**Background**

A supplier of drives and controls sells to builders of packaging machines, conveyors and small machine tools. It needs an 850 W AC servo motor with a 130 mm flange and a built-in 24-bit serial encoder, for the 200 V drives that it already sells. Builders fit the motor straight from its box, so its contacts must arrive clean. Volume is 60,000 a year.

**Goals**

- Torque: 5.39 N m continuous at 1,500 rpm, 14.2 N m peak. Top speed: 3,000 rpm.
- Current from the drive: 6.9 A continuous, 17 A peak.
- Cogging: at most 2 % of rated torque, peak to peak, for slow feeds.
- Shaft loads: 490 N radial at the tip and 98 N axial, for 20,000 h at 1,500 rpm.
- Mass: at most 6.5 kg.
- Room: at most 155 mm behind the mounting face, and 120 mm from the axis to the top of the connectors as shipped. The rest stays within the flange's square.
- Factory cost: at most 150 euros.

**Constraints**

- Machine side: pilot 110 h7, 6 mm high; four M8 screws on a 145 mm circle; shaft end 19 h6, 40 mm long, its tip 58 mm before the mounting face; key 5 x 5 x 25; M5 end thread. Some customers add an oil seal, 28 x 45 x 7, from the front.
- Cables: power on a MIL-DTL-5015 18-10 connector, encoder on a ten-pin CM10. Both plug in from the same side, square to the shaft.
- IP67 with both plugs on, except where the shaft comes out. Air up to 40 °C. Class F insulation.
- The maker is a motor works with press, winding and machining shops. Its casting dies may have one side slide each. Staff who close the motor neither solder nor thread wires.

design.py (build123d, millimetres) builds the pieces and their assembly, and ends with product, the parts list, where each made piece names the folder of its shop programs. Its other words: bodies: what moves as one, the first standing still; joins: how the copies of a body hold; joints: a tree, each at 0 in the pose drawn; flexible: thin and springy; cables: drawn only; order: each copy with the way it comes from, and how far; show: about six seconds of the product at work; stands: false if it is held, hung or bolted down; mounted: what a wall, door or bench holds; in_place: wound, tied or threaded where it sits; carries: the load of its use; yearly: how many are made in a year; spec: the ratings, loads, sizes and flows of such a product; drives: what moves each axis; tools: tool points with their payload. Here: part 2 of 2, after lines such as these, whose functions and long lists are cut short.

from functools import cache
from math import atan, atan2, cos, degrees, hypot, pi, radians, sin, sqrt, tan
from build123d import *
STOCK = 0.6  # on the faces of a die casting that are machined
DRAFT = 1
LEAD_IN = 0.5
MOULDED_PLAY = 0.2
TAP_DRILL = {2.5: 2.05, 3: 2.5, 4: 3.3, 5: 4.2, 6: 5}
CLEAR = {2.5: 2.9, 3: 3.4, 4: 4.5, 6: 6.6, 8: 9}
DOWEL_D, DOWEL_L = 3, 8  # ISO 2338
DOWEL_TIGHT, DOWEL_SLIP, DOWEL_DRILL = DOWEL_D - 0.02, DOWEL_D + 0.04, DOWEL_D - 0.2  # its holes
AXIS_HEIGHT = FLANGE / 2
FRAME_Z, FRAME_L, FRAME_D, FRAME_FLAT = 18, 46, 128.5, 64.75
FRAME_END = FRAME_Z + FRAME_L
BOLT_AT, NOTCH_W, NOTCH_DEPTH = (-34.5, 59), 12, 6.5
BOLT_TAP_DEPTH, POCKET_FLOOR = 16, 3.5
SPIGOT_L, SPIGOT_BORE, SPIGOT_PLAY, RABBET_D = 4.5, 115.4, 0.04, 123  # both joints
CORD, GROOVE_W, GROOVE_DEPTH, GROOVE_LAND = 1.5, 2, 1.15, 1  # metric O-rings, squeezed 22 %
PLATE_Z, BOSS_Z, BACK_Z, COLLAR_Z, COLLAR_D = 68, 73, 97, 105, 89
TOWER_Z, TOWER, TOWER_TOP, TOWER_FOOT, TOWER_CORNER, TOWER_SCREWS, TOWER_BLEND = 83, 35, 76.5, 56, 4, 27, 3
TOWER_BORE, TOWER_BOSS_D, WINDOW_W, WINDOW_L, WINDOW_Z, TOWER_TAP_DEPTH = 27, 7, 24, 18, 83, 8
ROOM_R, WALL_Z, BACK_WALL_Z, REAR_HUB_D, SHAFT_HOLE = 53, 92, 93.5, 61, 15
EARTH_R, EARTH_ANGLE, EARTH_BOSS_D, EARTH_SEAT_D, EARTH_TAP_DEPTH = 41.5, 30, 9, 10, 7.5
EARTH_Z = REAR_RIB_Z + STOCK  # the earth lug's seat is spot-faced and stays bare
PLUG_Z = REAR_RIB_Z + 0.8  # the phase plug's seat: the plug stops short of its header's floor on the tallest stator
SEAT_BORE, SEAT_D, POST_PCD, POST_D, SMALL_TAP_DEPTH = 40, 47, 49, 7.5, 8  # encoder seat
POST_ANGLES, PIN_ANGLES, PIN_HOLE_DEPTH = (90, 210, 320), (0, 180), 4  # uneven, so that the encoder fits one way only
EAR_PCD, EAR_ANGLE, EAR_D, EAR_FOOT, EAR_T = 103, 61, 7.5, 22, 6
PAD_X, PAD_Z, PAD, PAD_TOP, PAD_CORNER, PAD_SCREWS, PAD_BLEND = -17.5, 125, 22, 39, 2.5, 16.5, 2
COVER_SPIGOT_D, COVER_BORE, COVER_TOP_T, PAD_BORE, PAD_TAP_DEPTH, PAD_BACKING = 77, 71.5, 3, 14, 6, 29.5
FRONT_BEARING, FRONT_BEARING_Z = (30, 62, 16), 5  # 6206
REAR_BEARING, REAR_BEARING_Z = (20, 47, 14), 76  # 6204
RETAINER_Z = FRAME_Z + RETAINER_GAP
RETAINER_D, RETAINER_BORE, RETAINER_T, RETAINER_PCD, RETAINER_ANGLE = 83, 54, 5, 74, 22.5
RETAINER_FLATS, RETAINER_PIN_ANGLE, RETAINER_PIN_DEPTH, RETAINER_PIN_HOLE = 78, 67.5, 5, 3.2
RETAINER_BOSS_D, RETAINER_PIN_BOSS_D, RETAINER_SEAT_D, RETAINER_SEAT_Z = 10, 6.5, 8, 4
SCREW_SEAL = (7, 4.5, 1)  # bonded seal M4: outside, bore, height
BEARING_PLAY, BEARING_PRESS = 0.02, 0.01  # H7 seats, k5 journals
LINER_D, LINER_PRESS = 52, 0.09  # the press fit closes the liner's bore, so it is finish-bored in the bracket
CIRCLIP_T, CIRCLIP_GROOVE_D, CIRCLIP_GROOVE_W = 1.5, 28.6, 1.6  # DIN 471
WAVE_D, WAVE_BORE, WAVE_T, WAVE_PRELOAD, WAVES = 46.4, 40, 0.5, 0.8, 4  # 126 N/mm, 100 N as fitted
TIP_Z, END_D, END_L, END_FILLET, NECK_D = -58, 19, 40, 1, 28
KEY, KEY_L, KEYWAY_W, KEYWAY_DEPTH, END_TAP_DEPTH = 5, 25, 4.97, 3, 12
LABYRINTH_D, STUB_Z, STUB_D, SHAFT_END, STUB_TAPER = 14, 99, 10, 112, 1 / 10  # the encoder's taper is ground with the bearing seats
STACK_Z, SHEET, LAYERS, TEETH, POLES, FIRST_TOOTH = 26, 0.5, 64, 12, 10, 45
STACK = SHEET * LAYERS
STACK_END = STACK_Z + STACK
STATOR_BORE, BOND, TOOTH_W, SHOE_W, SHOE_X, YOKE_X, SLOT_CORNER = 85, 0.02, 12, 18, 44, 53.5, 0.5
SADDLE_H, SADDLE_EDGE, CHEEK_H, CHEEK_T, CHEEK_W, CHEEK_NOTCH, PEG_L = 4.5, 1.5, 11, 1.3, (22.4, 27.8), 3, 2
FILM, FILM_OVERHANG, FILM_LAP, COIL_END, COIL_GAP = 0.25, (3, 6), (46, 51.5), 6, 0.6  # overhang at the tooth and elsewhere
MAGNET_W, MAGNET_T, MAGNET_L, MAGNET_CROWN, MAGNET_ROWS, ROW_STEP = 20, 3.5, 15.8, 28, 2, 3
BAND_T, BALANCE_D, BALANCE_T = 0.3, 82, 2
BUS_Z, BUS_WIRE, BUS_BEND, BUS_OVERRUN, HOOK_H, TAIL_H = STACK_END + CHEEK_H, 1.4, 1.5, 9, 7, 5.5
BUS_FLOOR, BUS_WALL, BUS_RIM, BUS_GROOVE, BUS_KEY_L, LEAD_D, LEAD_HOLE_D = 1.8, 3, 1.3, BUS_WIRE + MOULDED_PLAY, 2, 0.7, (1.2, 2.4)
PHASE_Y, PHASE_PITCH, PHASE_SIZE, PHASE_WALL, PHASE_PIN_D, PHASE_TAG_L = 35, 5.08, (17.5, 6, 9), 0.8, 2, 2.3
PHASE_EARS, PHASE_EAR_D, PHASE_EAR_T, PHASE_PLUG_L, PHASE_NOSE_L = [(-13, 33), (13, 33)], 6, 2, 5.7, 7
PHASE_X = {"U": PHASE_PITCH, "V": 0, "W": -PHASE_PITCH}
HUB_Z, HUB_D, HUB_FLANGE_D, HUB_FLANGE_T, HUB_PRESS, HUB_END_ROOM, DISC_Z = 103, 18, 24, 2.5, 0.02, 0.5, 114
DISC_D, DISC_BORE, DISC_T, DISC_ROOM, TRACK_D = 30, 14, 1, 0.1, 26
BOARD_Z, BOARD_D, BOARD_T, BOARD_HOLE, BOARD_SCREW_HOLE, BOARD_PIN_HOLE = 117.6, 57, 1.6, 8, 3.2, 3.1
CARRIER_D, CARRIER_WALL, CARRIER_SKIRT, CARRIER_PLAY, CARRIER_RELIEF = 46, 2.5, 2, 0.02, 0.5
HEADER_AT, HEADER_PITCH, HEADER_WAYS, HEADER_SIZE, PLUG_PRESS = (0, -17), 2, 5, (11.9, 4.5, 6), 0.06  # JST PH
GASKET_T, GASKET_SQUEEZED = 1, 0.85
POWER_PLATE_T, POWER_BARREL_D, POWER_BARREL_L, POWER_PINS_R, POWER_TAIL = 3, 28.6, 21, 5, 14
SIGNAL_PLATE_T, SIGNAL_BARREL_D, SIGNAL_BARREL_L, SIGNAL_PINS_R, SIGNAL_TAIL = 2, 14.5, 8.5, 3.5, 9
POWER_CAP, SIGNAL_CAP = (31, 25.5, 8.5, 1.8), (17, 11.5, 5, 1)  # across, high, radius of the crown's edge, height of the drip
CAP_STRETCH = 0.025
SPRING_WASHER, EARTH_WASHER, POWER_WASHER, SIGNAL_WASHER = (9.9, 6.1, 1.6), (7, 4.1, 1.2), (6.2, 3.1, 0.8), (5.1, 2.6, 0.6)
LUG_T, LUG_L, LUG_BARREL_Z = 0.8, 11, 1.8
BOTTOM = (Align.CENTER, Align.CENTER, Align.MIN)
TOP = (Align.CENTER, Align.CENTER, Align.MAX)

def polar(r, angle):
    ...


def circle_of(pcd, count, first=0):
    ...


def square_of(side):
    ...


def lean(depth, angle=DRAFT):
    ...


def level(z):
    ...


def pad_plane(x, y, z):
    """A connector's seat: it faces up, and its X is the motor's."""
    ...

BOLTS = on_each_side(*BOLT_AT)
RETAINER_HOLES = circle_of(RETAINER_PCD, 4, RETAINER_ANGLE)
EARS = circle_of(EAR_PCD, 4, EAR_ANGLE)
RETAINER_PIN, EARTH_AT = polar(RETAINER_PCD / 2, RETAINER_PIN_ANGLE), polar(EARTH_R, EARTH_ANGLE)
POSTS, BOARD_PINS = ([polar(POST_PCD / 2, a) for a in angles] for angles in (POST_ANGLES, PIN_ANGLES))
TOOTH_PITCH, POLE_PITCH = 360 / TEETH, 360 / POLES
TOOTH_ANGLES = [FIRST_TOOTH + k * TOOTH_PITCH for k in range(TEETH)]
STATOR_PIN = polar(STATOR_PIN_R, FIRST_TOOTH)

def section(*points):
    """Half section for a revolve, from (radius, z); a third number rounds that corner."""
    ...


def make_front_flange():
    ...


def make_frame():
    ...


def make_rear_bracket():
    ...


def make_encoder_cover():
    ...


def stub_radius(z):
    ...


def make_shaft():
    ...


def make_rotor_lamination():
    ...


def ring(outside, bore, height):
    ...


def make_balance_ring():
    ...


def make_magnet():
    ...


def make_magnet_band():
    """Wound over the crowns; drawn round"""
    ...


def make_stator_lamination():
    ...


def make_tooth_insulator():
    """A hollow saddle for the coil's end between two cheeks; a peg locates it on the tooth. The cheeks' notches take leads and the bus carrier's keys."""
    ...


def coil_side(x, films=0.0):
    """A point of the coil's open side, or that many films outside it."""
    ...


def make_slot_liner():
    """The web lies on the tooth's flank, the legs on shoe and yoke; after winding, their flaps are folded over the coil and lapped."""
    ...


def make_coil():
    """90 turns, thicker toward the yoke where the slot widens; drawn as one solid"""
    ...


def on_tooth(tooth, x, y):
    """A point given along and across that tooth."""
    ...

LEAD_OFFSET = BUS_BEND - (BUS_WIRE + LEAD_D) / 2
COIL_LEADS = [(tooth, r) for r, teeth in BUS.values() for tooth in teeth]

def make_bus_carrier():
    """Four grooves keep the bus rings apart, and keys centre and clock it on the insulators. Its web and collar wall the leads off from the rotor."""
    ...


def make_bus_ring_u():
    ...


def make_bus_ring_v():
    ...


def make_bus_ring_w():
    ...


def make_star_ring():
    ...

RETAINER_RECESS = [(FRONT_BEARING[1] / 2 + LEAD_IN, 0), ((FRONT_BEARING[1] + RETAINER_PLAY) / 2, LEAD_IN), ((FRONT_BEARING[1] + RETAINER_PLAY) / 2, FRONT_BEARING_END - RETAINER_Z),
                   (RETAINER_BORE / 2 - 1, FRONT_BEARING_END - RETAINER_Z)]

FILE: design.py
def retainer_outline():
    """A gripper turns it by two flats, until its hole meets the flange's dowel."""
    with BuildSketch() as outline:
        Circle(RETAINER_D / 2)
        Rectangle(2 * RETAINER_D, RETAINER_FLATS, rotation=RETAINER_PIN_ANGLE, mode=Mode.INTERSECT)
    return outline.sketch


def make_bearing_retainer():
    with BuildPart() as retainer:
        extrude(retainer_outline(), amount=RETAINER_T)
        Hole(RETAINER_BORE / 2)
        revolve(section((0, 0), *RETAINER_RECESS, (0, RETAINER_RECESS[-1][1])), Axis.Z, mode=Mode.SUBTRACT)
        with Locations(*RETAINER_HOLES):
            Hole(2)
        with Locations(RETAINER_PIN):
            Hole(RETAINER_PIN_HOLE / 2)
    return retainer.part


LINER_L = WALL_Z - REAR_BEARING_Z
LINER_OUTSIDE = [(LINER_D / 2 - 0.4, LINER_L), ((LINER_D + LINER_PRESS) / 2, LINER_L - 1), ((LINER_D + LINER_PRESS) / 2, 0)]
LINER_BORE = REAR_BEARING[1] + BEARING_PLAY
LINER_INSIDE = [(REAR_BEARING[1] / 2 + LEAD_IN, 0), (LINER_BORE / 2, LEAD_IN), (LINER_BORE / 2, LINER_L - 1), (LINER_BORE / 2 + 0.3, LINER_L)]  # with a run-out for the boring tool


def make_bearing_liner():
    with BuildPart() as liner:
        revolve(section(*LINER_OUTSIDE, *LINER_INSIDE), Axis.Z)
    return liner.part


# ---------------------------------------------------------------- encoder
HUB_OUTSIDE = [(HUB_D / 2 - 0.3, HUB_Z), (HUB_D / 2, HUB_Z + 0.3), (HUB_D / 2, DISC_Z - HUB_FLANGE_T), (HUB_FLANGE_D / 2, DISC_Z - HUB_FLANGE_T), (HUB_FLANGE_D / 2, DISC_Z),
               ((DISC_BORE - DISC_ROOM) / 2, DISC_Z), ((DISC_BORE - DISC_ROOM) / 2, DISC_Z + DISC_T - 0.3), ((DISC_BORE - DISC_ROOM) / 2 - 0.3, DISC_Z + DISC_T)]
HUB_FLOOR = SHAFT_END + HUB_END_ROOM
HUB_INSIDE = [(stub_radius(HUB_Z) + LEAD_IN, HUB_Z), *[(stub_radius(z) - HUB_PRESS / 2, z) for z in (HUB_Z + LEAD_IN, HUB_FLOOR)], (CLEAR[3] / 2, HUB_FLOOR)]


def make_encoder_hub():
    """The central screw draws it tight on the shaft's taper, without play."""
    with BuildPart() as hub:
        revolve(section(*HUB_OUTSIDE, (CLEAR[3] / 2, DISC_Z + DISC_T), *HUB_INSIDE[::-1]), Axis.Z)
    return hub.part


def make_code_disc():
    return ring(DISC_D, DISC_BORE, DISC_T)


CARRIER_H, CARRIER_PILOT = BOARD_Z - COLLAR_Z, (SEAT_BORE - CARRIER_PLAY) / 2
CARRIER_FOOT = [(CARRIER_PILOT - 3, -CARRIER_SKIRT), (CARRIER_PILOT - 0.3, -CARRIER_SKIRT), (CARRIER_PILOT, LEAD_IN - CARRIER_SKIRT), (CARRIER_PILOT, 0), (POST_PCD / 2 + POST_D, 0)]


def encoder_carrier_casting():
    """A dust wall round the disc, with a pilot below. The board lies on five posts, clear of the wall."""
    foot, face, top, outside = -CARRIER_SKIRT - STOCK, -STOCK, CARRIER_H - CARRIER_RELIEF, CARRIER_D / 2
    bore, inside, post_h = CARRIER_PILOT - 2, outside - CARRIER_WALL, CARRIER_H + 2 * STOCK
    with BuildPart() as casting:
        revolve(section((bore + 0.1, foot), (CARRIER_PILOT + STOCK, foot), (CARRIER_PILOT + STOCK + 0.1, face), (outside + 0.3, face), (outside, top), (inside + 0.3, top),
                        (inside - 0.2, CARRIER_WALL - STOCK, 0.8), (bore + 0.15, CARRIER_WALL - STOCK), (bore, face)), Axis.Z)
        with Locations(*[(x, y, face) for x, y in POSTS + BOARD_PINS]):
            Cone(POST_D / 2, POST_D / 2 - lean(post_h, 1.5 * DRAFT), post_h, align=BOTTOM)
        with Locations(*[(x, y, face) for x, y in POSTS]):
            Cone(CLEAR[3] / 2 - 0.45, CLEAR[3] / 2 - 0.15, post_h, align=BOTTOM, mode=Mode.SUBTRACT)
    return casting.part


def make_encoder_carrier():
    """Of the bracket's alloy, so that it neither creeps under its screws nor moves with heat. Dowels clock it in the bracket and locate the board."""
    out, below = CARRIER_FOOT[-1][0], -CARRIER_SKIRT - 2
    with BuildPart() as carrier:
        add(encoder_carrier_casting())
        revolve(section(*CARRIER_FOOT, (out, below), (CARRIER_FOOT[0][0], below)), Axis.Z, mode=Mode.SUBTRACT)
        with Locations((0, 0, CARRIER_H)):
            Cylinder(out, 2, align=BOTTOM, mode=Mode.SUBTRACT)
        for places, d in ((POSTS, CLEAR[3]), (BOARD_PINS, DOWEL_TIGHT)):
            with Locations(*places):
                Hole(d / 2)
    return carrier.part


def make_encoder_board():
    with BuildPart() as board:
        with BuildSketch():
            Circle(BOARD_D / 2)
            Circle(BOARD_HOLE / 2, mode=Mode.SUBTRACT)
            with Locations(*POSTS):
                Circle(BOARD_SCREW_HOLE / 2, mode=Mode.SUBTRACT)
            with Locations(*BOARD_PINS):
                Circle(BOARD_PIN_HOLE / 2, mode=Mode.SUBTRACT)
        extrude(amount=BOARD_T)
    return board.part


# ---------------------------------------------------------------- bought parts
def socket_screw(size, length):
    """ISO 4762"""
    head, key = {2.5: (4.5, 2), 3: (5.5, 2.5), 4: (7, 3), 6: (10, 5)}[size]
    with BuildPart() as screw:
        revolve(section((0, -length), (0.38 * size, -length), (size / 2, 0.12 * size - length), (size / 2, 0), (head / 2, 0), (head / 2, 0.9 * size), (0.45 * head, size), (0, size)), Axis.Z)
        with BuildSketch(level(size)):
            RegularPolygon(key / 2, 6, major_radius=False)
        extrude(amount=-0.55 * size, mode=Mode.SUBTRACT)
    return screw.part


def make_tapping_screw():
    """Pan head, 2.9 x 9.5"""
    with BuildPart() as screw:
        revolve(section((0, -9.5), (0.3, -9.5), (1.45, -7.2), (1.45, 0), (2.75, 0), (2.75, 2.4, 1), (0, 2.4)), Axis.Z)
        with BuildSketch(level(2.4)):
            Rectangle(3, 0.7)
            Rectangle(0.7, 3)
        extrude(amount=-1.4, mode=Mode.SUBTRACT)
    return screw.part


def make_dowel():
    with BuildPart() as dowel:
        Cylinder(DOWEL_D / 2, DOWEL_L, align=BOTTOM)
        chamfer(dowel.edges().filter_by(GeomType.CIRCLE), DOWEL_D / 10)
    return dowel.part


def bearing_rings(bore, outside, width):
    """The inner ring with its balls, and the outer ring with its raceway and seals; no cage"""
    land, rim = bore / 2 + 0.16 * (outside - bore), outside / 2 - 0.16 * (outside - bore)
    pitch, ball = (bore + outside) / 4, 0.148 * (outside - bore)
    with BuildPart() as inner:
        revolve(section((bore / 2, 0, 0.6), (land, 0), (land, width), (bore / 2, width, 0.6)), Axis.Z)
        with Locations(*[(x, y, width / 2) for x, y in circle_of(2 * pitch, 9)]):
            Sphere(ball)
    with BuildPart() as outer:
        revolve(section((land + 0.1, 0.3), (rim, 0.3), (rim, 0), (outside / 2, 0, 0.6), (outside / 2, width, 0.6), (rim, width), (rim, width - 0.3), (land + 0.1, width - 0.3),
                        (land + 0.1, width - 1.5), (rim, width - 1.5), (rim, 1.5), (land + 0.1, 1.5)), Axis.Z)
        with Locations((0, 0, width / 2)):
            Torus(pitch, ball + 0.03, mode=Mode.SUBTRACT)
    return inner.part, outer.part


def make_circlip():
    with BuildPart() as clip:
        with BuildSketch():
            with Locations((0.6, 0)):
                Circle(CIRCLIP_GROOVE_D / 2 + 2.9)
            with Locations(*[polar(CIRCLIP_GROOVE_D / 2 + 2.5, 180 + a) for a in (-11, 11)]):
                Circle(2.5)
                Circle(1, mode=Mode.SUBTRACT)
            Circle(CIRCLIP_GROOVE_D / 2, mode=Mode.SUBTRACT)
            Rectangle(CIRCLIP_GROOVE_D, 2, align=(Align.MAX, Align.CENTER), mode=Mode.SUBTRACT)
        extrude(amount=CIRCLIP_T)
    return clip.part


def make_wave_spring():
    """Higher than its gap by the preload."""
    rise = WALL_Z - REAR_BEARING_Z - REAR_BEARING[2] + WAVE_PRELOAD - WAVE_T
    with BuildPart() as spring:
        for wave in range(2 * WAVES):
            for k in range(7):
                angle = (wave + k / 6) * 180 / WAVES
                z = rise * (1 - cos(radians(WAVES * angle))) / 2
                with BuildSketch(Plane.XZ.rotated((0, 0, angle))):
                    with Locations((WAVE_BORE / 2, z)):
                        Rectangle((WAVE_D - WAVE_BORE) / 2, WAVE_T, align=Align.MIN)
            loft()
    return spring.part


def o_ring(spigot_d):
    """As it lies in the groove of that spigot."""
    with BuildPart() as seal:
        Torus((spigot_d - SPIGOT_PLAY + CORD) / 2 - GROOVE_DEPTH, CORD / 2)
    return seal.part


def make_key():
    with BuildPart() as key:
        Box(KEY, KEY, KEY_L, align=(Align.MAX, Align.CENTER, Align.MIN))
        chamfer(key.edges().filter_by(Axis.Z), 0.25)
    return key.part


def connector_plate(side, corner, screws, size):
    with BuildSketch() as plate:
        RectangleRounded(side, side, corner)
        with Locations(*square_of(screws)):
            Circle(CLEAR[size] / 2, mode=Mode.SUBTRACT)
    return plate.sketch


def gasket(plate, bore):
    with BuildPart() as seal:
        extrude(plate, amount=GASKET_T)
        Hole(bore / 2)
    return seal.part


def receptacle(plate, plate_t, barrel_d, barrel_l, body_d, pins, pin_d, tail):
    """A flanged shell with its keyed barrel, insert, pins and solder cups, as one solid; the coupling is drawn plain"""
    with BuildPart() as shell:
        extrude(plate, amount=plate_t)
        revolve(section((0, -tail * 0.6), (body_d / 2, -tail * 0.6), (body_d / 2, plate_t), (barrel_d / 2, plate_t), (barrel_d / 2, plate_t + barrel_l - 0.6), (barrel_d / 2 - 0.6, plate_t + barrel_l),
                        (0.42 * barrel_d, plate_t + barrel_l), (0.42 * barrel_d, plate_t + barrel_l / 3), (0, plate_t + barrel_l / 3)), Axis.Z)
        with Locations((0, 0.42 * barrel_d, plate_t)):
            Box(pin_d, pin_d, barrel_l - 1, align=BOTTOM)
        with Locations(*[(x, y, -tail) for x, y in pins]):
            Cylinder(pin_d / 2, tail + plate_t + 0.8 * barrel_l, align=BOTTOM)
    return shell.part


POWER_PINS = circle_of(2 * POWER_PINS_R, 4)
SIGNAL_PINS = circle_of(2 * SIGNAL_PINS_R, 8) + [(-1.2, 0), (1.2, 0)]


def make_power_receptacle():
    return receptacle(connector_plate(TOWER, TOWER_CORNER, TOWER_SCREWS, 3), POWER_PLATE_T, POWER_BARREL_D, POWER_BARREL_L, TOWER_BORE - 1.5, POWER_PINS, 2.4, POWER_TAIL)


def make_encoder_receptacle():
    return receptacle(connector_plate(PAD, PAD_CORNER, PAD_SCREWS, 2.5), SIGNAL_PLATE_T, SIGNAL_BARREL_D, SIGNAL_BARREL_L, PAD_BORE - 1.2, SIGNAL_PINS, 1, SIGNAL_TAIL)


def cap(size, barrel_d):
    """Dip-moulded, a little tight on its barrel; its low crown ends in a drip."""
    (d, height, edge, drip), bore = size, barrel_d * (1 - CAP_STRETCH)
    wall = (d - bore) / 2
    with BuildPart() as shell:
        revolve(section((bore / 2, 0), (d / 2, 0, 0.6), (d / 2, height - 1, edge), (1.5 * drip, height - 0.2, 2 * drip), (0.3 * drip, height + drip - 0.2, 0.4 * drip), (0, height + drip - 0.2),
                        (0, height - wall), (bore / 2, height - 1 - wall, edge - wall)), Axis.Z)
    return shell.part


def phase_ears():
    """The two screw lugs of either half of the phase connector."""
    with BuildSketch() as ears:
        SlotCenterPoint((0, PHASE_EARS[0][1]), PHASE_EARS[1], PHASE_EAR_D)
        with Locations((0, PHASE_Y - PHASE_SIZE[1] / 2)):
            Rectangle(PHASE_SIZE[0], PHASE_EAR_D, align=(Align.CENTER, Align.MAX), mode=Mode.SUBTRACT)
        with Locations(*PHASE_EARS):
            Circle(CLEAR[3] / 2, mode=Mode.SUBTRACT)
    return ears.sketch


def phase_nose(play=0.0):
    """One bevelled corner keys the plug."""
    with BuildSketch() as nose:
        with Locations((0, PHASE_Y)):
            Rectangle(PHASE_SIZE[0] - 2 * PHASE_WALL - play, PHASE_SIZE[1] - 2 * PHASE_WALL - play)
        chamfer(nose.vertices().group_by(Axis.X)[-1].sort_by(Axis.Y)[0], 1.5)
    return nose.sketch


def make_phase_header():
    """A shroud round three pins, each with a solder tag at the side."""
    length, width, height = PHASE_SIZE
    floor = height - PHASE_NOSE_L
    with BuildPart() as header:
        with Locations((0, PHASE_Y)):
            Box(length, width, height, align=BOTTOM)
        extrude(phase_ears(), amount=PHASE_EAR_T)
        extrude(level(floor) * phase_nose(), amount=PHASE_NOSE_L, mode=Mode.SUBTRACT)
        with Locations(*[(x, PHASE_Y, floor) for x in PHASE_X.values()]):
            Cylinder(PHASE_PIN_D / 2, PHASE_NOSE_L - 2, align=BOTTOM)
        with Locations(*[(x, PHASE_Y + width / 2, TAIL_H) for x in PHASE_X.values()]):
            Box(PHASE_PIN_D, PHASE_TAG_L, 0.6, align=(Align.CENTER, Align.MIN, Align.MAX))
    return header.part


def make_phase_plug():
    """Its chamfered nose finds the header; the insert that floats by 0.5 between its lugs is drawn fixed"""
    tip = -PHASE_PLUG_L - PHASE_NOSE_L
    with BuildPart() as plug:
        extrude(level(tip) * phase_nose(MOULDED_PLAY), amount=PHASE_NOSE_L)
        chamfer(plug.edges().group_by(Axis.Z)[0], 0.8)
        with Locations((0, PHASE_Y)):
            Box(*PHASE_SIZE[:2], PHASE_PLUG_L, align=TOP)
        extrude(level(-PHASE_EAR_T) * phase_ears(), amount=PHASE_EAR_T)
        with Locations(*[(x, PHASE_Y, tip) for x in PHASE_X.values()]):
            Cylinder(PHASE_PIN_D / 2, PHASE_NOSE_L, align=BOTTOM, mode=Mode.SUBTRACT)
    return plug.part


def make_earth_lug():
    with BuildPart() as lug:
        with BuildSketch():
            Circle(4)
            Rectangle(3.6, LUG_L, align=(Align.CENTER, Align.MIN))
            Circle(2.15, mode=Mode.SUBTRACT)
        extrude(amount=-LUG_T)
        with BuildSketch(pad_plane(0, LUG_L, -LUG_BARREL_Z)):
            Circle(1.9)
        extrude(amount=-5)
    return lug.part


def make_header():
    length, width, height = HEADER_SIZE
    with BuildPart() as header:
        Box(length, width, height, align=BOTTOM)
        with Locations((0, 0, 1.5)):
            Box(length - 1, width - 1, height, align=BOTTOM, mode=Mode.SUBTRACT)
            with Locations((0, width / 2)):
                Box(4, 2, height, align=BOTTOM, mode=Mode.SUBTRACT)
    return header.part


def make_plug():
    """Its rib enters the header's slot, so that it fits one way only."""
    length, width, height = HEADER_SIZE
    with BuildPart() as plug:
        with Locations((0, 0, 1.5)):
            Box(length - 1 + PLUG_PRESS, width - 1 + PLUG_PRESS, height - 1.5, align=BOTTOM)
            with Locations((0, width / 2 - 0.5)):
                Box(3.8, 1, height - 1.5, align=BOTTOM)
        with Locations((0, 0, height)):
            Box(length, width, 1.5, align=BOTTOM)
    return plug.part


# ---------------------------------------------------------------- assembly
MOTOR = Location(Plane((0, 0, AXIS_HEIGHT), x_dir=(0, 1, 0), z_dir=(1, 0, 0)))
POWER_SEAT = MOTOR * Location(pad_plane(0, TOWER_TOP, TOWER_Z))
SIGNAL_SEAT = MOTOR * Location(pad_plane(PAD_X, PAD_TOP, PAD_Z))
FLIP = Rot(180, 0, 0)
STACK_MID, BOARD_TOP, BUS_RING_Z = STACK_Z + STACK / 2, BOARD_Z + BOARD_T, BUS_Z + BUS_FLOOR + BUS_WIRE / 2
GROOVE_MID, PACK = GROOVE_LAND + GROOVE_W / 2, LAYERS // MAGNET_ROWS
ROW_SIDES = ((STACK_Z, Rot()), (STACK_END, FLIP))


def at(z, angle=0, xy=(0, 0)):
    return MOTOR * Pos(*xy, z) * Rot(0, 0, angle)


def magnet_angle(row, pole):
    return pole * POLE_PITCH + (0.5 - row) * ROW_STEP


if __name__ == "__main__":
    stator_lamination, rotor_lamination = make_stator_lamination(), make_rotor_lamination()
    insulator, slot_liner, coil, magnet, balance_ring = make_tooth_insulator(), make_slot_liner(), make_coil(), make_magnet(), make_balance_ring()
    front_inner, front_outer = bearing_rings(*FRONT_BEARING)
    rear_inner, rear_outer = bearing_rings(*REAR_BEARING)
    frame_screw, retainer_screw, cover_screw = socket_screw(6, 25), socket_screw(4, 20), socket_screw(3, 12)
    board_screw, plug_screw, signal_screw, header_screw, dowel = socket_screw(3, 20), socket_screw(3, 8), socket_screw(2.5, 8), make_tapping_screw(), make_dowel()
    spring_washer, power_washer, signal_washer, screw_seal = ring(*SPRING_WASHER), ring(*POWER_WASHER), ring(*SIGNAL_WASHER), ring(*SCREW_SEAL)
    assembly = Compound(children=[
        MOTOR * make_front_flange(),  # Front flange-1
        MOTOR * make_frame(),  # Frame-1
        MOTOR * make_rear_bracket(),  # Rear bracket-1
        MOTOR * make_encoder_cover(),  # Encoder cover-1
        MOTOR * make_shaft(),  # Shaft-1
        at(TIP_Z, xy=(KEYWAY_DEPTH - END_D / 2, 0)) * make_key(),  # Key-1
        *[at(z) * balance_ring for z in (STACK_Z - BALANCE_T, STACK_END)],  # Balance ring
        *[at(z) * turn * Pos(0, 0, k * SHEET) * rotor_lamination for z, turn in ROW_SIDES for k in range(PACK)],  # Rotor lamination
        *[at(STACK_Z + (row + 0.5) * PACK * SHEET - MAGNET_L / 2, magnet_angle(row, k)) * magnet for row in range(MAGNET_ROWS) for k in range(POLES)],  # Magnet
        at(STACK_Z) * make_magnet_band(),  # Magnet band-1
        *[at(STACK_Z + k * SHEET, a) * stator_lamination for a in TOOTH_ANGLES for k in range(LAYERS)],  # Stator lamination
        *[at(STACK_MID, a) * turn * slot_liner for a in TOOTH_ANGLES for turn in (Rot(), FLIP)],  # Slot liner
        *[at(z, a) * turn * insulator for a in TOOTH_ANGLES for z, turn in ((STACK_END, Rot()), (STACK_Z, FLIP))],  # Tooth insulator
        *[at(STACK_MID, a) * coil for a in TOOTH_ANGLES],  # Coil
        at(BUS_Z) * make_bus_carrier(),  # Bus carrier-1
        at(BUS_RING_Z) * make_bus_ring_u(),  # Bus ring U-1
        at(BUS_RING_Z) * make_bus_ring_v(),  # Bus ring V-1
        at(BUS_RING_Z) * make_bus_ring_w(),  # Bus ring W-1
        at(BUS_RING_Z) * make_star_ring(),  # Star ring-1
        at(BUS_Z + BUS_FLOOR) * make_phase_header(),  # Phase header-1
        *[at(BUS_Z + BUS_FLOOR + PHASE_EAR_T, xy=p) * header_screw for p in PHASE_EARS],  # Header screw
        at(PLUG_Z) * make_phase_plug(),  # Phase plug-1
        *[at(PLUG_Z - PHASE_EAR_T, xy=p) * FLIP * plug_screw for p in PHASE_EARS],  # Plug screw
        at(STACK_END - DOWEL_L, xy=STATOR_PIN) * dowel,  # Stator dowel-1
        at(FRAME_Z - RETAINER_PIN_DEPTH, xy=RETAINER_PIN) * dowel,  # Retainer dowel-1
        at(FRONT_BEARING_Z) * front_inner,  # Front bearing inner ring-1
        at(FRONT_BEARING_Z) * front_outer,  # Front bearing outer ring-1
        at(FRONT_BEARING_Z - CIRCLIP_T) * make_circlip(),  # Circlip-1
        at(RETAINER_Z) * make_bearing_retainer(),  # Bearing retainer-1
        *[at(RETAINER_SEAT_Z, xy=p) * FLIP * screw_seal for p in RETAINER_HOLES],  # Screw seal
        *[at(RETAINER_SEAT_Z - SCREW_SEAL[2], xy=p) * FLIP * retainer_screw for p in RETAINER_HOLES],  # Retainer screw
        at(REAR_BEARING_Z) * rear_inner,  # Rear bearing inner ring-1
        at(REAR_BEARING_Z) * rear_outer,  # Rear bearing outer ring-1
        at(REAR_BEARING_Z) * make_bearing_liner(),  # Bearing liner-1
        at(REAR_BEARING_Z + REAR_BEARING[2] - WAVE_PRELOAD / 2) * make_wave_spring(),  # Wave spring-1
        at(FRAME_Z - GROOVE_MID) * o_ring(RABBET_D),  # Front O-ring-1
        at(FRAME_END - GROOVE_MID) * o_ring(RABBET_D),  # Rear O-ring-1
        *[at(NOTCH_DEPTH, xy=p) * FLIP * frame_screw for p in BOLTS],  # Frame screw
        *[at(BOSS_Z + SPRING_WASHER[2], xy=p) * frame_screw for p in BOLTS],  # Frame screw
        *[at(BOSS_Z, xy=p) * spring_washer for p in BOLTS],  # Spring washer
        at(EARTH_Z, EARTH_ANGLE, EARTH_AT) * make_earth_lug(),  # Earth lug-1
        at(EARTH_Z - LUG_T, xy=EARTH_AT) * FLIP * ring(*EARTH_WASHER),  # Earth washer-1
        at(EARTH_Z - LUG_T - EARTH_WASHER[2], xy=EARTH_AT) * FLIP * socket_screw(4, 8),  # Earth screw-1
        MOTOR * make_encoder_hub(),  # Encoder hub-1
        at(DISC_Z) * make_code_disc(),  # Code disc-1
        at(DISC_Z + DISC_T) * socket_screw(3, 10),  # Hub screw-1
        at(COLLAR_Z) * make_encoder_carrier(),  # Encoder carrier-1
        at(COLLAR_Z - PIN_HOLE_DEPTH + 1, xy=BOARD_PINS[0]) * dowel,  # Encoder dowel-1
        *[at(BOARD_TOP + 0.5 - DOWEL_L, xy=p) * dowel for p in BOARD_PINS],  # Encoder dowel
        at(BOARD_Z) * make_encoder_board(),  # Encoder board-1
        *[at(BOARD_TOP, xy=p) * board_screw for p in POSTS],  # Board screw
        at(BOARD_TOP, xy=HEADER_AT) * make_header(),  # Board header-1
        at(BOARD_TOP, xy=HEADER_AT) * make_plug(),  # Harness plug-1
        at(COLLAR_Z - GROOVE_MID) * o_ring(COVER_SPIGOT_D),  # Cover O-ring-1
        *[at(COLLAR_Z + EAR_T, xy=p) * cover_screw for p in EARS],  # Cover screw
        POWER_SEAT * gasket(connector_plate(TOWER, TOWER_CORNER, TOWER_SCREWS, 3), TOWER_BORE),  # Power gasket-1
        POWER_SEAT * Pos(0, 0, GASKET_SQUEEZED) * make_power_receptacle(),  # Power receptacle-1
        *[POWER_SEAT * Pos(*p, GASKET_SQUEEZED + POWER_PLATE_T) * power_washer for p in square_of(TOWER_SCREWS)],  # Power receptacle washer
        *[POWER_SEAT * Pos(*p, GASKET_SQUEEZED + POWER_PLATE_T + POWER_WASHER[2]) * cover_screw for p in square_of(TOWER_SCREWS)],  # Power receptacle screw
        POWER_SEAT * Pos(0, 0, GASKET_SQUEEZED + POWER_PLATE_T + 0.5) * cap(POWER_CAP, POWER_BARREL_D),  # Power cap-1
        SIGNAL_SEAT * gasket(connector_plate(PAD, PAD_CORNER, PAD_SCREWS, 2.5), PAD_BORE),  # Encoder gasket-1
        SIGNAL_SEAT * Pos(0, 0, GASKET_SQUEEZED) * make_encoder_receptacle(),  # Encoder receptacle-1
        *[SIGNAL_SEAT * Pos(*p, GASKET_SQUEEZED + SIGNAL_PLATE_T) * signal_washer for p in square_of(PAD_SCREWS)],  # Encoder receptacle washer
        *[SIGNAL_SEAT * Pos(*p, GASKET_SQUEEZED + SIGNAL_PLATE_T + SIGNAL_WASHER[2]) * signal_screw for p in square_of(PAD_SCREWS)],  # Encoder receptacle screw
        SIGNAL_SEAT * Pos(0, 0, GASKET_SQUEEZED + SIGNAL_PLATE_T + 0.5) * cap(SIGNAL_CAP, SIGNAL_BARREL_D),  # Encoder cap-1
    ])


# ---------------------------------------------------------------- product
FRONT, REAR, UP, DOWN, NEAR = [-1, 0, 0], [1, 0, 0], [0, 0, 1], [0, 0, -1], [0, -1, 0]
PAINT = "#1d1b1c paint"


def spot(x, y, z):
    """A point of the motor in the product's frame."""
    return [z, x, y + AXIS_HEIGHT]


def way(x, y, z):
    return [z, x, y]


def radial(angle):
    return way(*polar(1, angle), 0)


def copies(name, count, first=1):
    return [f"{name}-{k}" for k in range(first, first + count)]


def put(names, direction=None, travel=30):
    names = [names] if isinstance(names, str) else names
    return {"put": names, "from": direction, "travel": travel} if direction else {"put": names}


def threads(size, places, z0, z1):
    return [{"male": False, "d": size, "pitch": round(size - TAP_DRILL[size], 2), "from": [x, y, z0], "to": [x, y, z1]} for x, y in places]


def segment(k):
    return copies("Stator lamination", LAYERS, k * LAYERS + 1)


def pack_joins(sheets):
    return [[a, b, "press"] for a, b in zip(sheets, sheets[1:])]


def pack_steps(name, sheets, direction):
    """A pack leaves the stamping die interlocked, as one part: these steps are the die's strokes"""
    return {"group": name, "steps": [put(sheets[0]), *[put(sheet, direction, 5) for sheet in sheets[1:]]]}


def tooth_joins(k):
    """The glue is the winding's varnish"""
    stack, (rear, front) = segment(k), copies("Tooth insulator", 2, 2 * k + 1)
    pairs = [(front, stack[0]), (rear, stack[-1]), (f"Coil-{k + 1}", front), (f"Coil-{k + 1}", rear), ("Bus carrier-1", rear)]
    return [*pack_joins(stack), *[[a, b, "glue"] for a, b in pairs + [(liner, f"Coil-{k + 1}") for liner in copies("Slot liner", 2, 2 * k + 1)]]]


def tooth_steps(k):
    return {"group": f"tooth {k + 1}", "steps": [
        put(f"@stator pack {k + 1}"), put(f"Tooth insulator-{2 * k + 1}", REAR, 10), put(f"Tooth insulator-{2 * k + 2}", FRONT, 10),
        put(f"Slot liner-{2 * k + 1}", radial(TOOTH_ANGLES[k] + 90), 15), put(f"Slot liner-{2 * k + 2}", radial(TOOTH_ANGLES[k] - 90), 15),
        {"put": [f"Coil-{k + 1}"], "in_place": "wound"}]}


def wire(d, finish, *stations):
    return {"d": d, "finish": finish, "through": [["stator", spot(*place), way(*heading)] for place, heading in stations]}


def coil_link(k):
    """The wire runs on from an even coil to its neighbour, sleeved, taut and varnished, in the hollow between their front corners."""
    x, y = coil_side((SHOE_X + YOKE_X) / 2)
    z, inset, across = STACK_Z - SADDLE_H - COIL_END + 3, 1.5, (*polar(1, TOOTH_ANGLES[k] + TOOTH_PITCH / 2 + 90), 0)
    return wire(1.2, "white plastic", ((*on_tooth(k, x, y - inset), z), across), ((*on_tooth(k + 1, x, inset - y), z), across))

def coil_lead(tooth, r):
    """Straight up from the coil's end; for the innermost ring, out through the cheek's notch first."""
    hook = ((*on_tooth(tooth, r, LEAD_OFFSET), BUS_RING_Z + HOOK_H - BUS_BEND), (0, 0, 1))
    if r > SHOE_X:
        return wire(LEAD_D, "copper", ((*hook[0][:2], STACK_END + SADDLE_H + COIL_END), (0, 0, 1)), hook)
    notch = ((*on_tooth(tooth, SHOE_X + FILM, LEAD_OFFSET), BUS_Z - (SHOE_X + FILM - r)), (*polar(-1, TOOTH_ANGLES[tooth]), 0))
    return wire(LEAD_D, "copper", notch, ((*hook[0][:2], BUS_Z), (0, 0, 1)), hook)


CUPS_Y, SIGNAL_CUPS_Y, PLUG_TOP = TOWER_TOP + GASKET_SQUEEZED - POWER_TAIL, PAD_TOP + GASKET_SQUEEZED - SIGNAL_TAIL, BOARD_TOP + HEADER_SIZE[2] + 1.5


# A service loop lets the cover lift far enough to reach the harness's plug
HARNESS_Z, EARTH_BEND = 130.7, 8
HARNESS_WAY = [((0, -12.5), 90), ((12, -3), 0), ((22, 6), 90), ((12, 15), 180), ((-8, 11), 180)]  # place and heading


def cup(pin):
    x, back = POWER_PINS[pin]
    return (x, CUPS_Y, TOWER_Z - back), (0, 1, 0)


def power_lead(pin, phase, finish):
    """Short and without slack, from the phase plug up through the middle of the window."""
    return wire(2.2, finish, ((PHASE_X[phase], PHASE_Y + PHASE_SIZE[1] / 2, PLUG_Z - PHASE_PLUG_L / 2), (0, 1, 0)), cup(pin))


def earth_lead(pin):
    """From the lug along the back wall, and up through the window."""
    (x, _, z), upward = cup(pin)
    (dx, dy), y = polar(LUG_L, EARTH_ANGLE + 90), TOWER_FOOT - EARTH_BEND
    return wire(2.2, "green plastic", ((EARTH_AT[0] + dx, EARTH_AT[1] + dy, EARTH_Z - LUG_BARREL_Z), (dx / LUG_L, dy / LUG_L, 0)),
                ((x + EARTH_BEND, y - 1, z), (-1, 0.2, 0)), ((x, TOWER_FOOT, z), upward), cup(pin))


def harness_wire(k, pin, finish):
    (pin_x, back), lane = SIGNAL_PINS[pin], k - HEADER_WAYS // 2
    bends = [((x + 1.2 * lane * sin(radians(a)), y - 1.2 * lane * cos(radians(a)), HARNESS_Z), (*polar(1, a), 0)) for (x, y), a in HARNESS_WAY]
    return wire(1, finish, ((HEADER_AT[0] + lane * HEADER_PITCH, HEADER_AT[1], PLUG_TOP), (0, 0, 1)), *bends,
                ((PAD_X + pin_x, SIGNAL_CUPS_Y - 8, PAD_Z - back), (0, 1, 0)), ((PAD_X + pin_x, SIGNAL_CUPS_Y, PAD_Z - back), (0, 1, 0)))


def with_washer(screw, washer, direction):
    return {"group": screw, "steps": [put(screw), put(washer, direction, 30)]}


ROTOR_CORE, MAGNETS = copies("Rotor lamination", LAYERS), copies("Magnet", POLES * MAGNET_ROWS)
ROTOR_PACKS, ENCODER_DOWELS = (ROTOR_CORE[:PACK], ROTOR_CORE[PACK:]), copies("Encoder dowel", 3)
BUS_RINGS = ["Bus ring U-1", "Bus ring V-1", "Bus ring W-1", "Star ring-1"]
FRONT_RINGS, REAR_RINGS = ([f"{end} bearing inner ring-1", f"{end} bearing outer ring-1"] for end in ("Front", "Rear"))

product = {
    "name": "AC servo motor, 850 W, 130 mm flange",
    "yearly": 60000,
    "pieces": {
        # The machined faces are masked and stay bright, the mounting face and the pilot among them
        "Front flange": {"folder": "front_flange", "material": "aluminium A380", "finish": PAINT},
        "Frame": {"folder": "frame", "material": "aluminium 6063-T6", "finish": PAINT,
                  "threads": threads(6, BOLTS, FRAME_Z, FRAME_Z + BOLT_TAP_DEPTH) + threads(6, BOLTS, FRAME_END, FRAME_END - BOLT_TAP_DEPTH)},
        "Rear bracket": {"folder": "rear_bracket", "material": "aluminium A380", "finish": PAINT},
        "Encoder cover": {"folder": "encoder_cover", "material": "aluminium A380", "finish": "#262629 paint"},
        "Shaft": {"folder": "shaft", "material": "steel C45", "finish": "steel"},
        "Balance ring": {"folder": "balance_ring", "material": "stainless steel 304", "finish": "stainless steel"},
        "Rotor lamination": {"folder": "rotor_lamination", "material": "electrical steel M400-50A", "finish": "steel"},
        "Stator lamination": {"folder": "stator_lamination", "material": "electrical steel M400-50A", "finish": "steel"},
        "Tooth insulator": {"folder": "tooth_insulator", "material": "PBT-GF30 V0", "finish": "#e6dcc0 plastic"},
        "Bus carrier": {"folder": "bus_carrier", "material": "PBT-GF30 V0", "finish": "#e6dcc0 plastic"},
        "Bus ring U": {"folder": "bus_ring_u", "material": "copper", "finish": "copper"},
        "Bus ring V": {"folder": "bus_ring_v", "material": "copper", "finish": "copper"},
        "Bus ring W": {"folder": "bus_ring_w", "material": "copper", "finish": "copper"},
        "Star ring": {"folder": "star_ring", "material": "copper", "finish": "copper"},
        "Bearing retainer": {"folder": "bearing_retainer", "material": "mild steel S235", "finish": "zinc steel"},
        "Bearing liner": {"folder": "bearing_liner", "material": "steel C45", "finish": "steel"},
        "Encoder hub": {"folder": "encoder_hub", "material": "aluminium 6061-T6", "finish": "aluminium"},
        "Encoder carrier": {"folder": "encoder_carrier", "material": "aluminium A380", "finish": "aluminium"},
        "Encoder board": {"folder": "encoder_board", "material": "FR4", "finish": "green plastic"},
        "Coil": {"bought": "enamelled copper winding wire 0.67 mm, class H, 90 turns", "material": "copper", "finish": "copper", "grams": 35},
        "Slot liner": {"bought": "pre-formed slot insulation NMN 0.25, class F", "material": "PET", "finish": "white plastic", "grams": 0.5},  # faced with aramid paper
        "Magnet": {"bought": "NdFeB crowned arc magnet N42SH 20 x 15.8 x 3.5, nickel plated", "material": "steel", "finish": "nickel", "grams": 7.9},
        "Magnet band": {"bought": "resin-impregnated glass banding tape 0.3 x 32", "material": "fabric", "finish": "#d8c98f plastic", "grams": 4.5},
        "Front bearing inner ring": {"bought": "ball bearing 6206-2RZ 30 x 62 x 16", "material": "bearing steel 100Cr6", "finish": "steel", "grams": 90},
        "Front bearing outer ring": {"bought": "ball bearing 6206-2RZ 30 x 62 x 16", "material": "bearing steel 100Cr6", "finish": "steel", "grams": 110},
        "Rear bearing inner ring": {"bought": "ball bearing 6204-2RZ 20 x 47 x 14", "material": "bearing steel 100Cr6", "finish": "steel", "grams": 47},
        "Rear bearing outer ring": {"bought": "ball bearing 6204-2RZ 20 x 47 x 14", "material": "bearing steel 100Cr6", "finish": "steel", "grams": 59},
        "Circlip": {"bought": "circlip DIN 471 30 x 1.5", "material": "spring steel", "finish": "blackened steel", "grams": 3.3, "flexible": True},
        "Wave spring": {"bought": "bearing preload wave spring washer 46.4 x 40 x 0.5, four waves, 2.8 free, 100 N at 2", "material": "spring steel", "finish": "blackened steel", "grams": 1.7, "flexible": True},
        "Key": {"bought": "parallel key DIN 6885 B 5 x 5 x 25", "material": "steel C45", "finish": "steel", "grams": 4.9},
        "Front O-ring": {"bought": "ORING 120x1.5"},
        "Rear O-ring": {"bought": "ORING 120x1.5"},
        "Cover O-ring": {"bought": "ORING 74x1.5"},
        "Frame screw": {"bought": "ISO4762 M6x25", "finish": "zinc steel"},
        "Spring washer": {"bought": "spring washer DIN 7980 M6", "material": "spring steel", "finish": "zinc steel", "grams": 0.6},
        "Retainer screw": {"bought": "ISO4762 M4x20", "finish": "blackened steel"},
        "Screw seal": {"bought": "bonded sealing washer M4, 4.5 x 7 x 1", "material": "mild steel S235", "finish": "zinc steel", "grams": 0.15},  # its NBR lip isn't drawn
        "Earth washer": {"bought": "spring washer DIN 7980 M4", "material": "spring steel", "finish": "zinc steel", "grams": 0.2},
        "Earth screw": {"bought": "ISO4762 M4x8", "finish": "zinc steel"},
        "Earth lug": {"bought": "ring terminal M4 for the earth wire, 1.5 mm2", "material": "copper", "finish": "tin", "grams": 0.7},
        "Hub screw": {"bought": "ISO4762 M3x10", "finish": "zinc steel"},
        "Stator dowel": {"bought": "ISO2338 3x8"},
        "Retainer dowel": {"bought": "ISO2338 3x8"},
        "Encoder dowel": {"bought": "ISO2338 3x8"},
        "Phase header": {"bought": "keyed blind-mate connector header, 3 poles, pitch 5.08, 20 A 300 V, solder tags", "material": "PA6-GF30 V0", "finish": "black plastic", "grams": 2},
        "Phase plug": {"bought": "keyed blind-mate connector plug, floating, 3 poles, pitch 5.08, 20 A 300 V, crimp contacts", "material": "PA6-GF30 V0", "finish": "black plastic", "grams": 2.5},
        "Header screw": {"bought": "TAPPING 2.9x9.5", "finish": "zinc steel"},
        "Plug screw": {"bought": "ISO4762 M3x8", "finish": "zinc steel"},
        "Board screw": {"bought": "ISO4762 M3x20", "finish": "zinc steel"},
        "Cover screw": {"bought": "ISO4762 M3x12", "finish": "zinc steel"},
        "Power receptacle screw": {"bought": "ISO4762 M3x12", "finish": "zinc steel"},
        "Power receptacle washer": {"bought": "spring washer DIN 127 M3", "material": "spring steel", "finish": "zinc steel", "grams": 0.11},
        "Encoder receptacle washer": {"bought": "spring washer DIN 127 M2.5", "material": "spring steel", "finish": "zinc steel", "grams": 0.05},
        "Encoder receptacle screw": {"bought": "ISO4762 M2.5x8", "finish": "zinc steel"},
        "Code disc": {"bought": "reflective glass code disc 30 x 14 x 1, absolute track 26", "material": "glass", "finish": "chrome", "grams": 1.4},
        "Board header": {"bought": "JST PH header, 5 ways, 2 A", "material": "PA6", "finish": "white plastic", "grams": 0.4},
        "Harness plug": {"bought": "JST PHR-5 keyed plug, 2 A", "material": "PA6", "finish": "white plastic", "grams": 0.3},
        "Power receptacle": {"bought": "receptacle connector MIL-DTL-5015 18-10P, 4 pins, 23 A 500 V, IP67", "material": "aluminium 6061-T6", "finish": "#23261f paint", "grams": 38},
        "Encoder receptacle": {"bought": "receptacle connector CM10, 10 pins, 3 A, IP67", "material": "zinc", "finish": "#262629 paint", "grams": 14},
        "Power gasket": {"bought": "receptacle gasket, shell 18, NBR 1 mm", "material": "rubber NBR", "finish": "black rubber", "grams": 0.8},
        "Encoder gasket": {"bought": "receptacle gasket CM10, NBR 1 mm", "material": "rubber NBR", "finish": "black rubber", "grams": 0.4},
        "Power cap": {"bought": "soft dip-moulded shipping cap 27.9", "material": "TPE", "finish": "#0c0c0d plastic", "grams": 6},
        "Encoder cap": {"bought": "soft dip-moulded shipping cap 14.1", "material": "TPE", "finish": "#0c0c0d plastic", "grams": 1.5},
    },
    "bodies": {
        "stator": ["Front flange-1"],
        "rotor": ["Shaft-1", "Key-1", *copies("Balance ring", 2), *ROTOR_CORE, *MAGNETS, "Magnet band-1", FRONT_RINGS[0], REAR_RINGS[0], "Circlip-1", "Encoder hub-1", "Code disc-1", "Hub screw-1"],
    },
    # Screws without a spring washer go in with thread-locking compound, which isn't listed
    "joins": [
        *[join for k in range(TEETH) for join in tooth_joins(k)],
        [segment(0)[LAYERS // 2], "Frame-1", "press"],
        *[[name, "Bus carrier-1", "glue"] for name in BUS_RINGS],
        *[[name, "Phase header-1", "solder"] for name in BUS_RINGS[:3]],
        ["Stator dowel-1", segment(0)[-DOWEL_L], "glue"],
        *[join for pack in ROTOR_PACKS for join in (*pack_joins(pack), [pack[PACK // 2], "Shaft-1", "glue"])],
        *[[name, ROTOR_PACKS[k // POLES][PACK // 2], "glue"] for k, name in enumerate(MAGNETS)],
        *[["Magnet band-1", name, "glue"] for name in MAGNETS],
        *[[name, "Shaft-1", "press"] for name in (*copies("Balance ring", 2), FRONT_RINGS[0], REAR_RINGS[0])],  # warmed and shrunk on
        ["Key-1", "Shaft-1", "press"],  # tight between its two flanks only
        ["Circlip-1", "Shaft-1", "snap"],
        ["Bearing liner-1", "Rear bracket-1", "press"],
        ["Retainer dowel-1", "Front flange-1", "press"],
        *[[name, "Encoder carrier-1", "press"] for name in ENCODER_DOWELS],
        ["Encoder hub-1", "Shaft-1", "press"],
        ["Code disc-1", "Encoder hub-1", "glue"],
        ["Board header-1", "Encoder board-1", "solder"],
        ["Harness plug-1", "Board header-1", "press"],  # held by its contacts and a friction lock
        ["Power cap-1", "Power receptacle-1", "press"],
        ["Encoder cap-1", "Encoder receptacle-1", "press"],
    ],
    "joints": [{"name": "shaft", "type": "hinge", "on": "stator", "moves": "rotor", "at": spot(0, 0, 0), "axis": FRONT}],
    "drives": [{"joint": "shaft", "by": ["Coil-1", "Magnet-1"], "rated": 5.39, "peak": 14.2, "speed": 18000, "brake": False}],
    "tools": [{"on": "Shaft-1", "at": spot(0, 0, TIP_Z), "payload_kg": 50}],
    "carries": [{"on": ["Shaft-1"], "newtons": 490}],
    # Supply rails, both from the servo drive in its cabinet, which has the fuses and the overload trip, brakes, and gives safe torque off:
    #   three-phase 200 V, 6.9 A rated, 17 A peak: pins A, B, C of the power receptacle (23 A), leads of 1.5 mm2, phase plug and header (20 A), bus rings U, V, W of 1.5 mm2,
    #     two paths of two coils a phase, wound against each other, star ring; pin D: earth lead to its own screw in the rear bracket
    #   5 V, 0.15 A: encoder receptacle, harness, keyed plug, board (3.3 V regulator, two sensors, controller, memory, RS-485 driver);
    #     the harness also carries 0 V, the data pair and the screen, which a plated hole under one board screw bonds to the frame
    # Leads are fused in the rings' hooks, crimped in lug and plugs, and soldered in the cups on the bench; here they only end there
    "cables": [
        *[power_lead(pin, phase, colour + " plastic") for pin, (phase, colour) in enumerate(zip(PHASE_X, ("red", "white", "blue")))],
        earth_lead(3),
        *[coil_lead(tooth, r) for tooth, r in COIL_LEADS],
        *[coil_link(k) for k in range(0, TEETH, 2)],
        *[harness_wire(k, pin, colour + " plastic") for k, (pin, colour) in enumerate(((4, "red"), (5, "black"), (6, "blue"), (7, "white"), (0, "green")))],
    ],
    "order": [
        *[pack_steps(f"stator pack {k + 1}", segment(k), REAR) for k in range(TEETH)],
        pack_steps("front rotor pack", ROTOR_PACKS[0], REAR), pack_steps("rear rotor pack", ROTOR_PACKS[1], FRONT),
        *[tooth_steps(k) for k in range(TEETH)],
        # The ring of teeth is closed, wired and varnished on a mandrel, and on it the frame's spigot and rabbet are skimmed after shrinking; it isn't drawn
        {"group": "wound frame", "steps": [
            put("@tooth 1"), *[put(f"@tooth {k + 1}", REAR, 55) for k in range(1, TEETH)], put("Stator dowel-1", REAR, 25),
            put("Bus carrier-1", REAR, 15), put("Phase header-1", REAR, 15), put(copies("Header screw", 2), REAR, 25), put(BUS_RINGS, REAR, 15),
            put("Frame-1", FRONT, 60), put("Front O-ring-1", FRONT, 10)]},
        {"group": "rotor", "steps": [
            put("Shaft-1"), put("Balance ring-1", REAR, 95), put("@front rotor pack", REAR, 95), put("@rear rotor pack", REAR, 80),
            *[put(name, radial(magnet_angle(*divmod(k, POLES))), 15) for k, name in enumerate(MAGNETS)], put("Balance ring-2", REAR, 60), {"put": ["Magnet band-1"], "in_place": "wound"},
            put("Bearing retainer-1", FRONT, 90), put(FRONT_RINGS, FRONT, 85), put("Circlip-1", FRONT, 70), put(REAR_RINGS, REAR, 45)]},
        *[with_washer(f"Retainer screw-{k}", f"Screw seal-{k}", REAR) for k in range(1, 5)],
        *[with_washer(f"Frame screw-{k + 4}", f"Spring washer-{k}", FRONT) for k in range(1, 5)],
        *[with_washer(f"{name} receptacle screw-{k}", f"{name} receptacle washer-{k}", DOWN) for name in ("Power", "Encoder") for k in range(1, 5)],
        with_washer("Earth screw-1", "Earth washer-1", REAR),
        # The rear shield is wired whole while its front is open
        {"group": "rear shield", "steps": [
            put("Rear bracket-1"), put("Bearing liner-1", FRONT, 40),
            put("Power gasket-1", UP, 15), put("Power receptacle-1", UP, 30), *[put("@" + screw, UP, 40) for screw in copies("Power receptacle screw", 4)],
            put("Phase plug-1", FRONT, 30), put(copies("Plug screw", 2), FRONT, 40), put("Earth lug-1", FRONT, 30), put("@Earth screw-1", FRONT, 40),
            put("Wave spring-1", FRONT, 40), put("Rear O-ring-1", FRONT, 10)]},
        {"group": "disc and hub", "steps": [put("Encoder hub-1"), put("Code disc-1", REAR, 10)]},  # centred under a microscope, on a master taper
        {"group": "carrier", "steps": [put("Encoder carrier-1"), put(ENCODER_DOWELS[0], FRONT, 10), put(ENCODER_DOWELS[1:], REAR, 10)]},
        {"group": "board", "steps": [put("Encoder board-1"), put("Board header-1", REAR, 10)]},
        {"group": "cover", "steps": [
            put("Encoder cover-1"), put("Cover O-ring-1", FRONT, 10),
            put("Encoder gasket-1", UP, 15), put("Encoder receptacle-1", UP, 25), *[put("@" + screw, UP, 30) for screw in copies("Encoder receptacle screw", 4)]]},
        put("Front flange-1"), put("Retainer dowel-1", REAR, 15), put("@rotor", REAR, 90), *[put("@" + screw, FRONT, 40) for screw in copies("Retainer screw", 4)],
        put("@wound frame", REAR, 105), put(copies("Frame screw", 4), FRONT, 40),
        put("@rear shield", REAR, 60), *[put("@" + screw, REAR, 65) for screw in copies("Frame screw", 4, 5)],
        put("@disc and hub", REAR, 20), put("Hub screw-1", REAR, 20),
        put("@carrier", REAR, 25), put("@board", REAR, 15), put(copies("Board screw", 3), REAR, 30), put("Harness plug-1", REAR, 15),  # then zeroed and calibrated
        put("@cover", REAR, 40), put(copies("Cover screw", 4), REAR, 45),
        put("Key-1", NEAR, 15), put("Encoder cap-1", UP, 20), put("Power cap-1", UP, 30),
    ],
    "show": [{"move": {"shaft": 90}, "seconds": 0.8}, {"move": {"shaft": 180}, "seconds": 0.8}, {"move": {"shaft": -180}, "seconds": 1.4}, {"move": {"shaft": 1080}, "seconds": 3, "steady": True}],
    "stands": False,
    "mounted": ["Front flange-1"],
    "spec": {
        "grams": 5500,
        "size": [195, 130, None], "volts": 200, "watts": 850,
        "ip": 67,  # with both plugs on, and not where the shaft comes out
        "mates": [["Front flange-1", "PCD 145"], ["Shaft-1", "M5"]],
        "loads": [{"on": "Shaft-1", "newtons": 490, "way": [0, 0, -1], "at": spot(0, 0, TIP_Z)}, {"on": "Shaft-1", "newtons": 98, "way": REAR}, {"joint": "shaft", "newton_metres": 14.2}],
    },
}
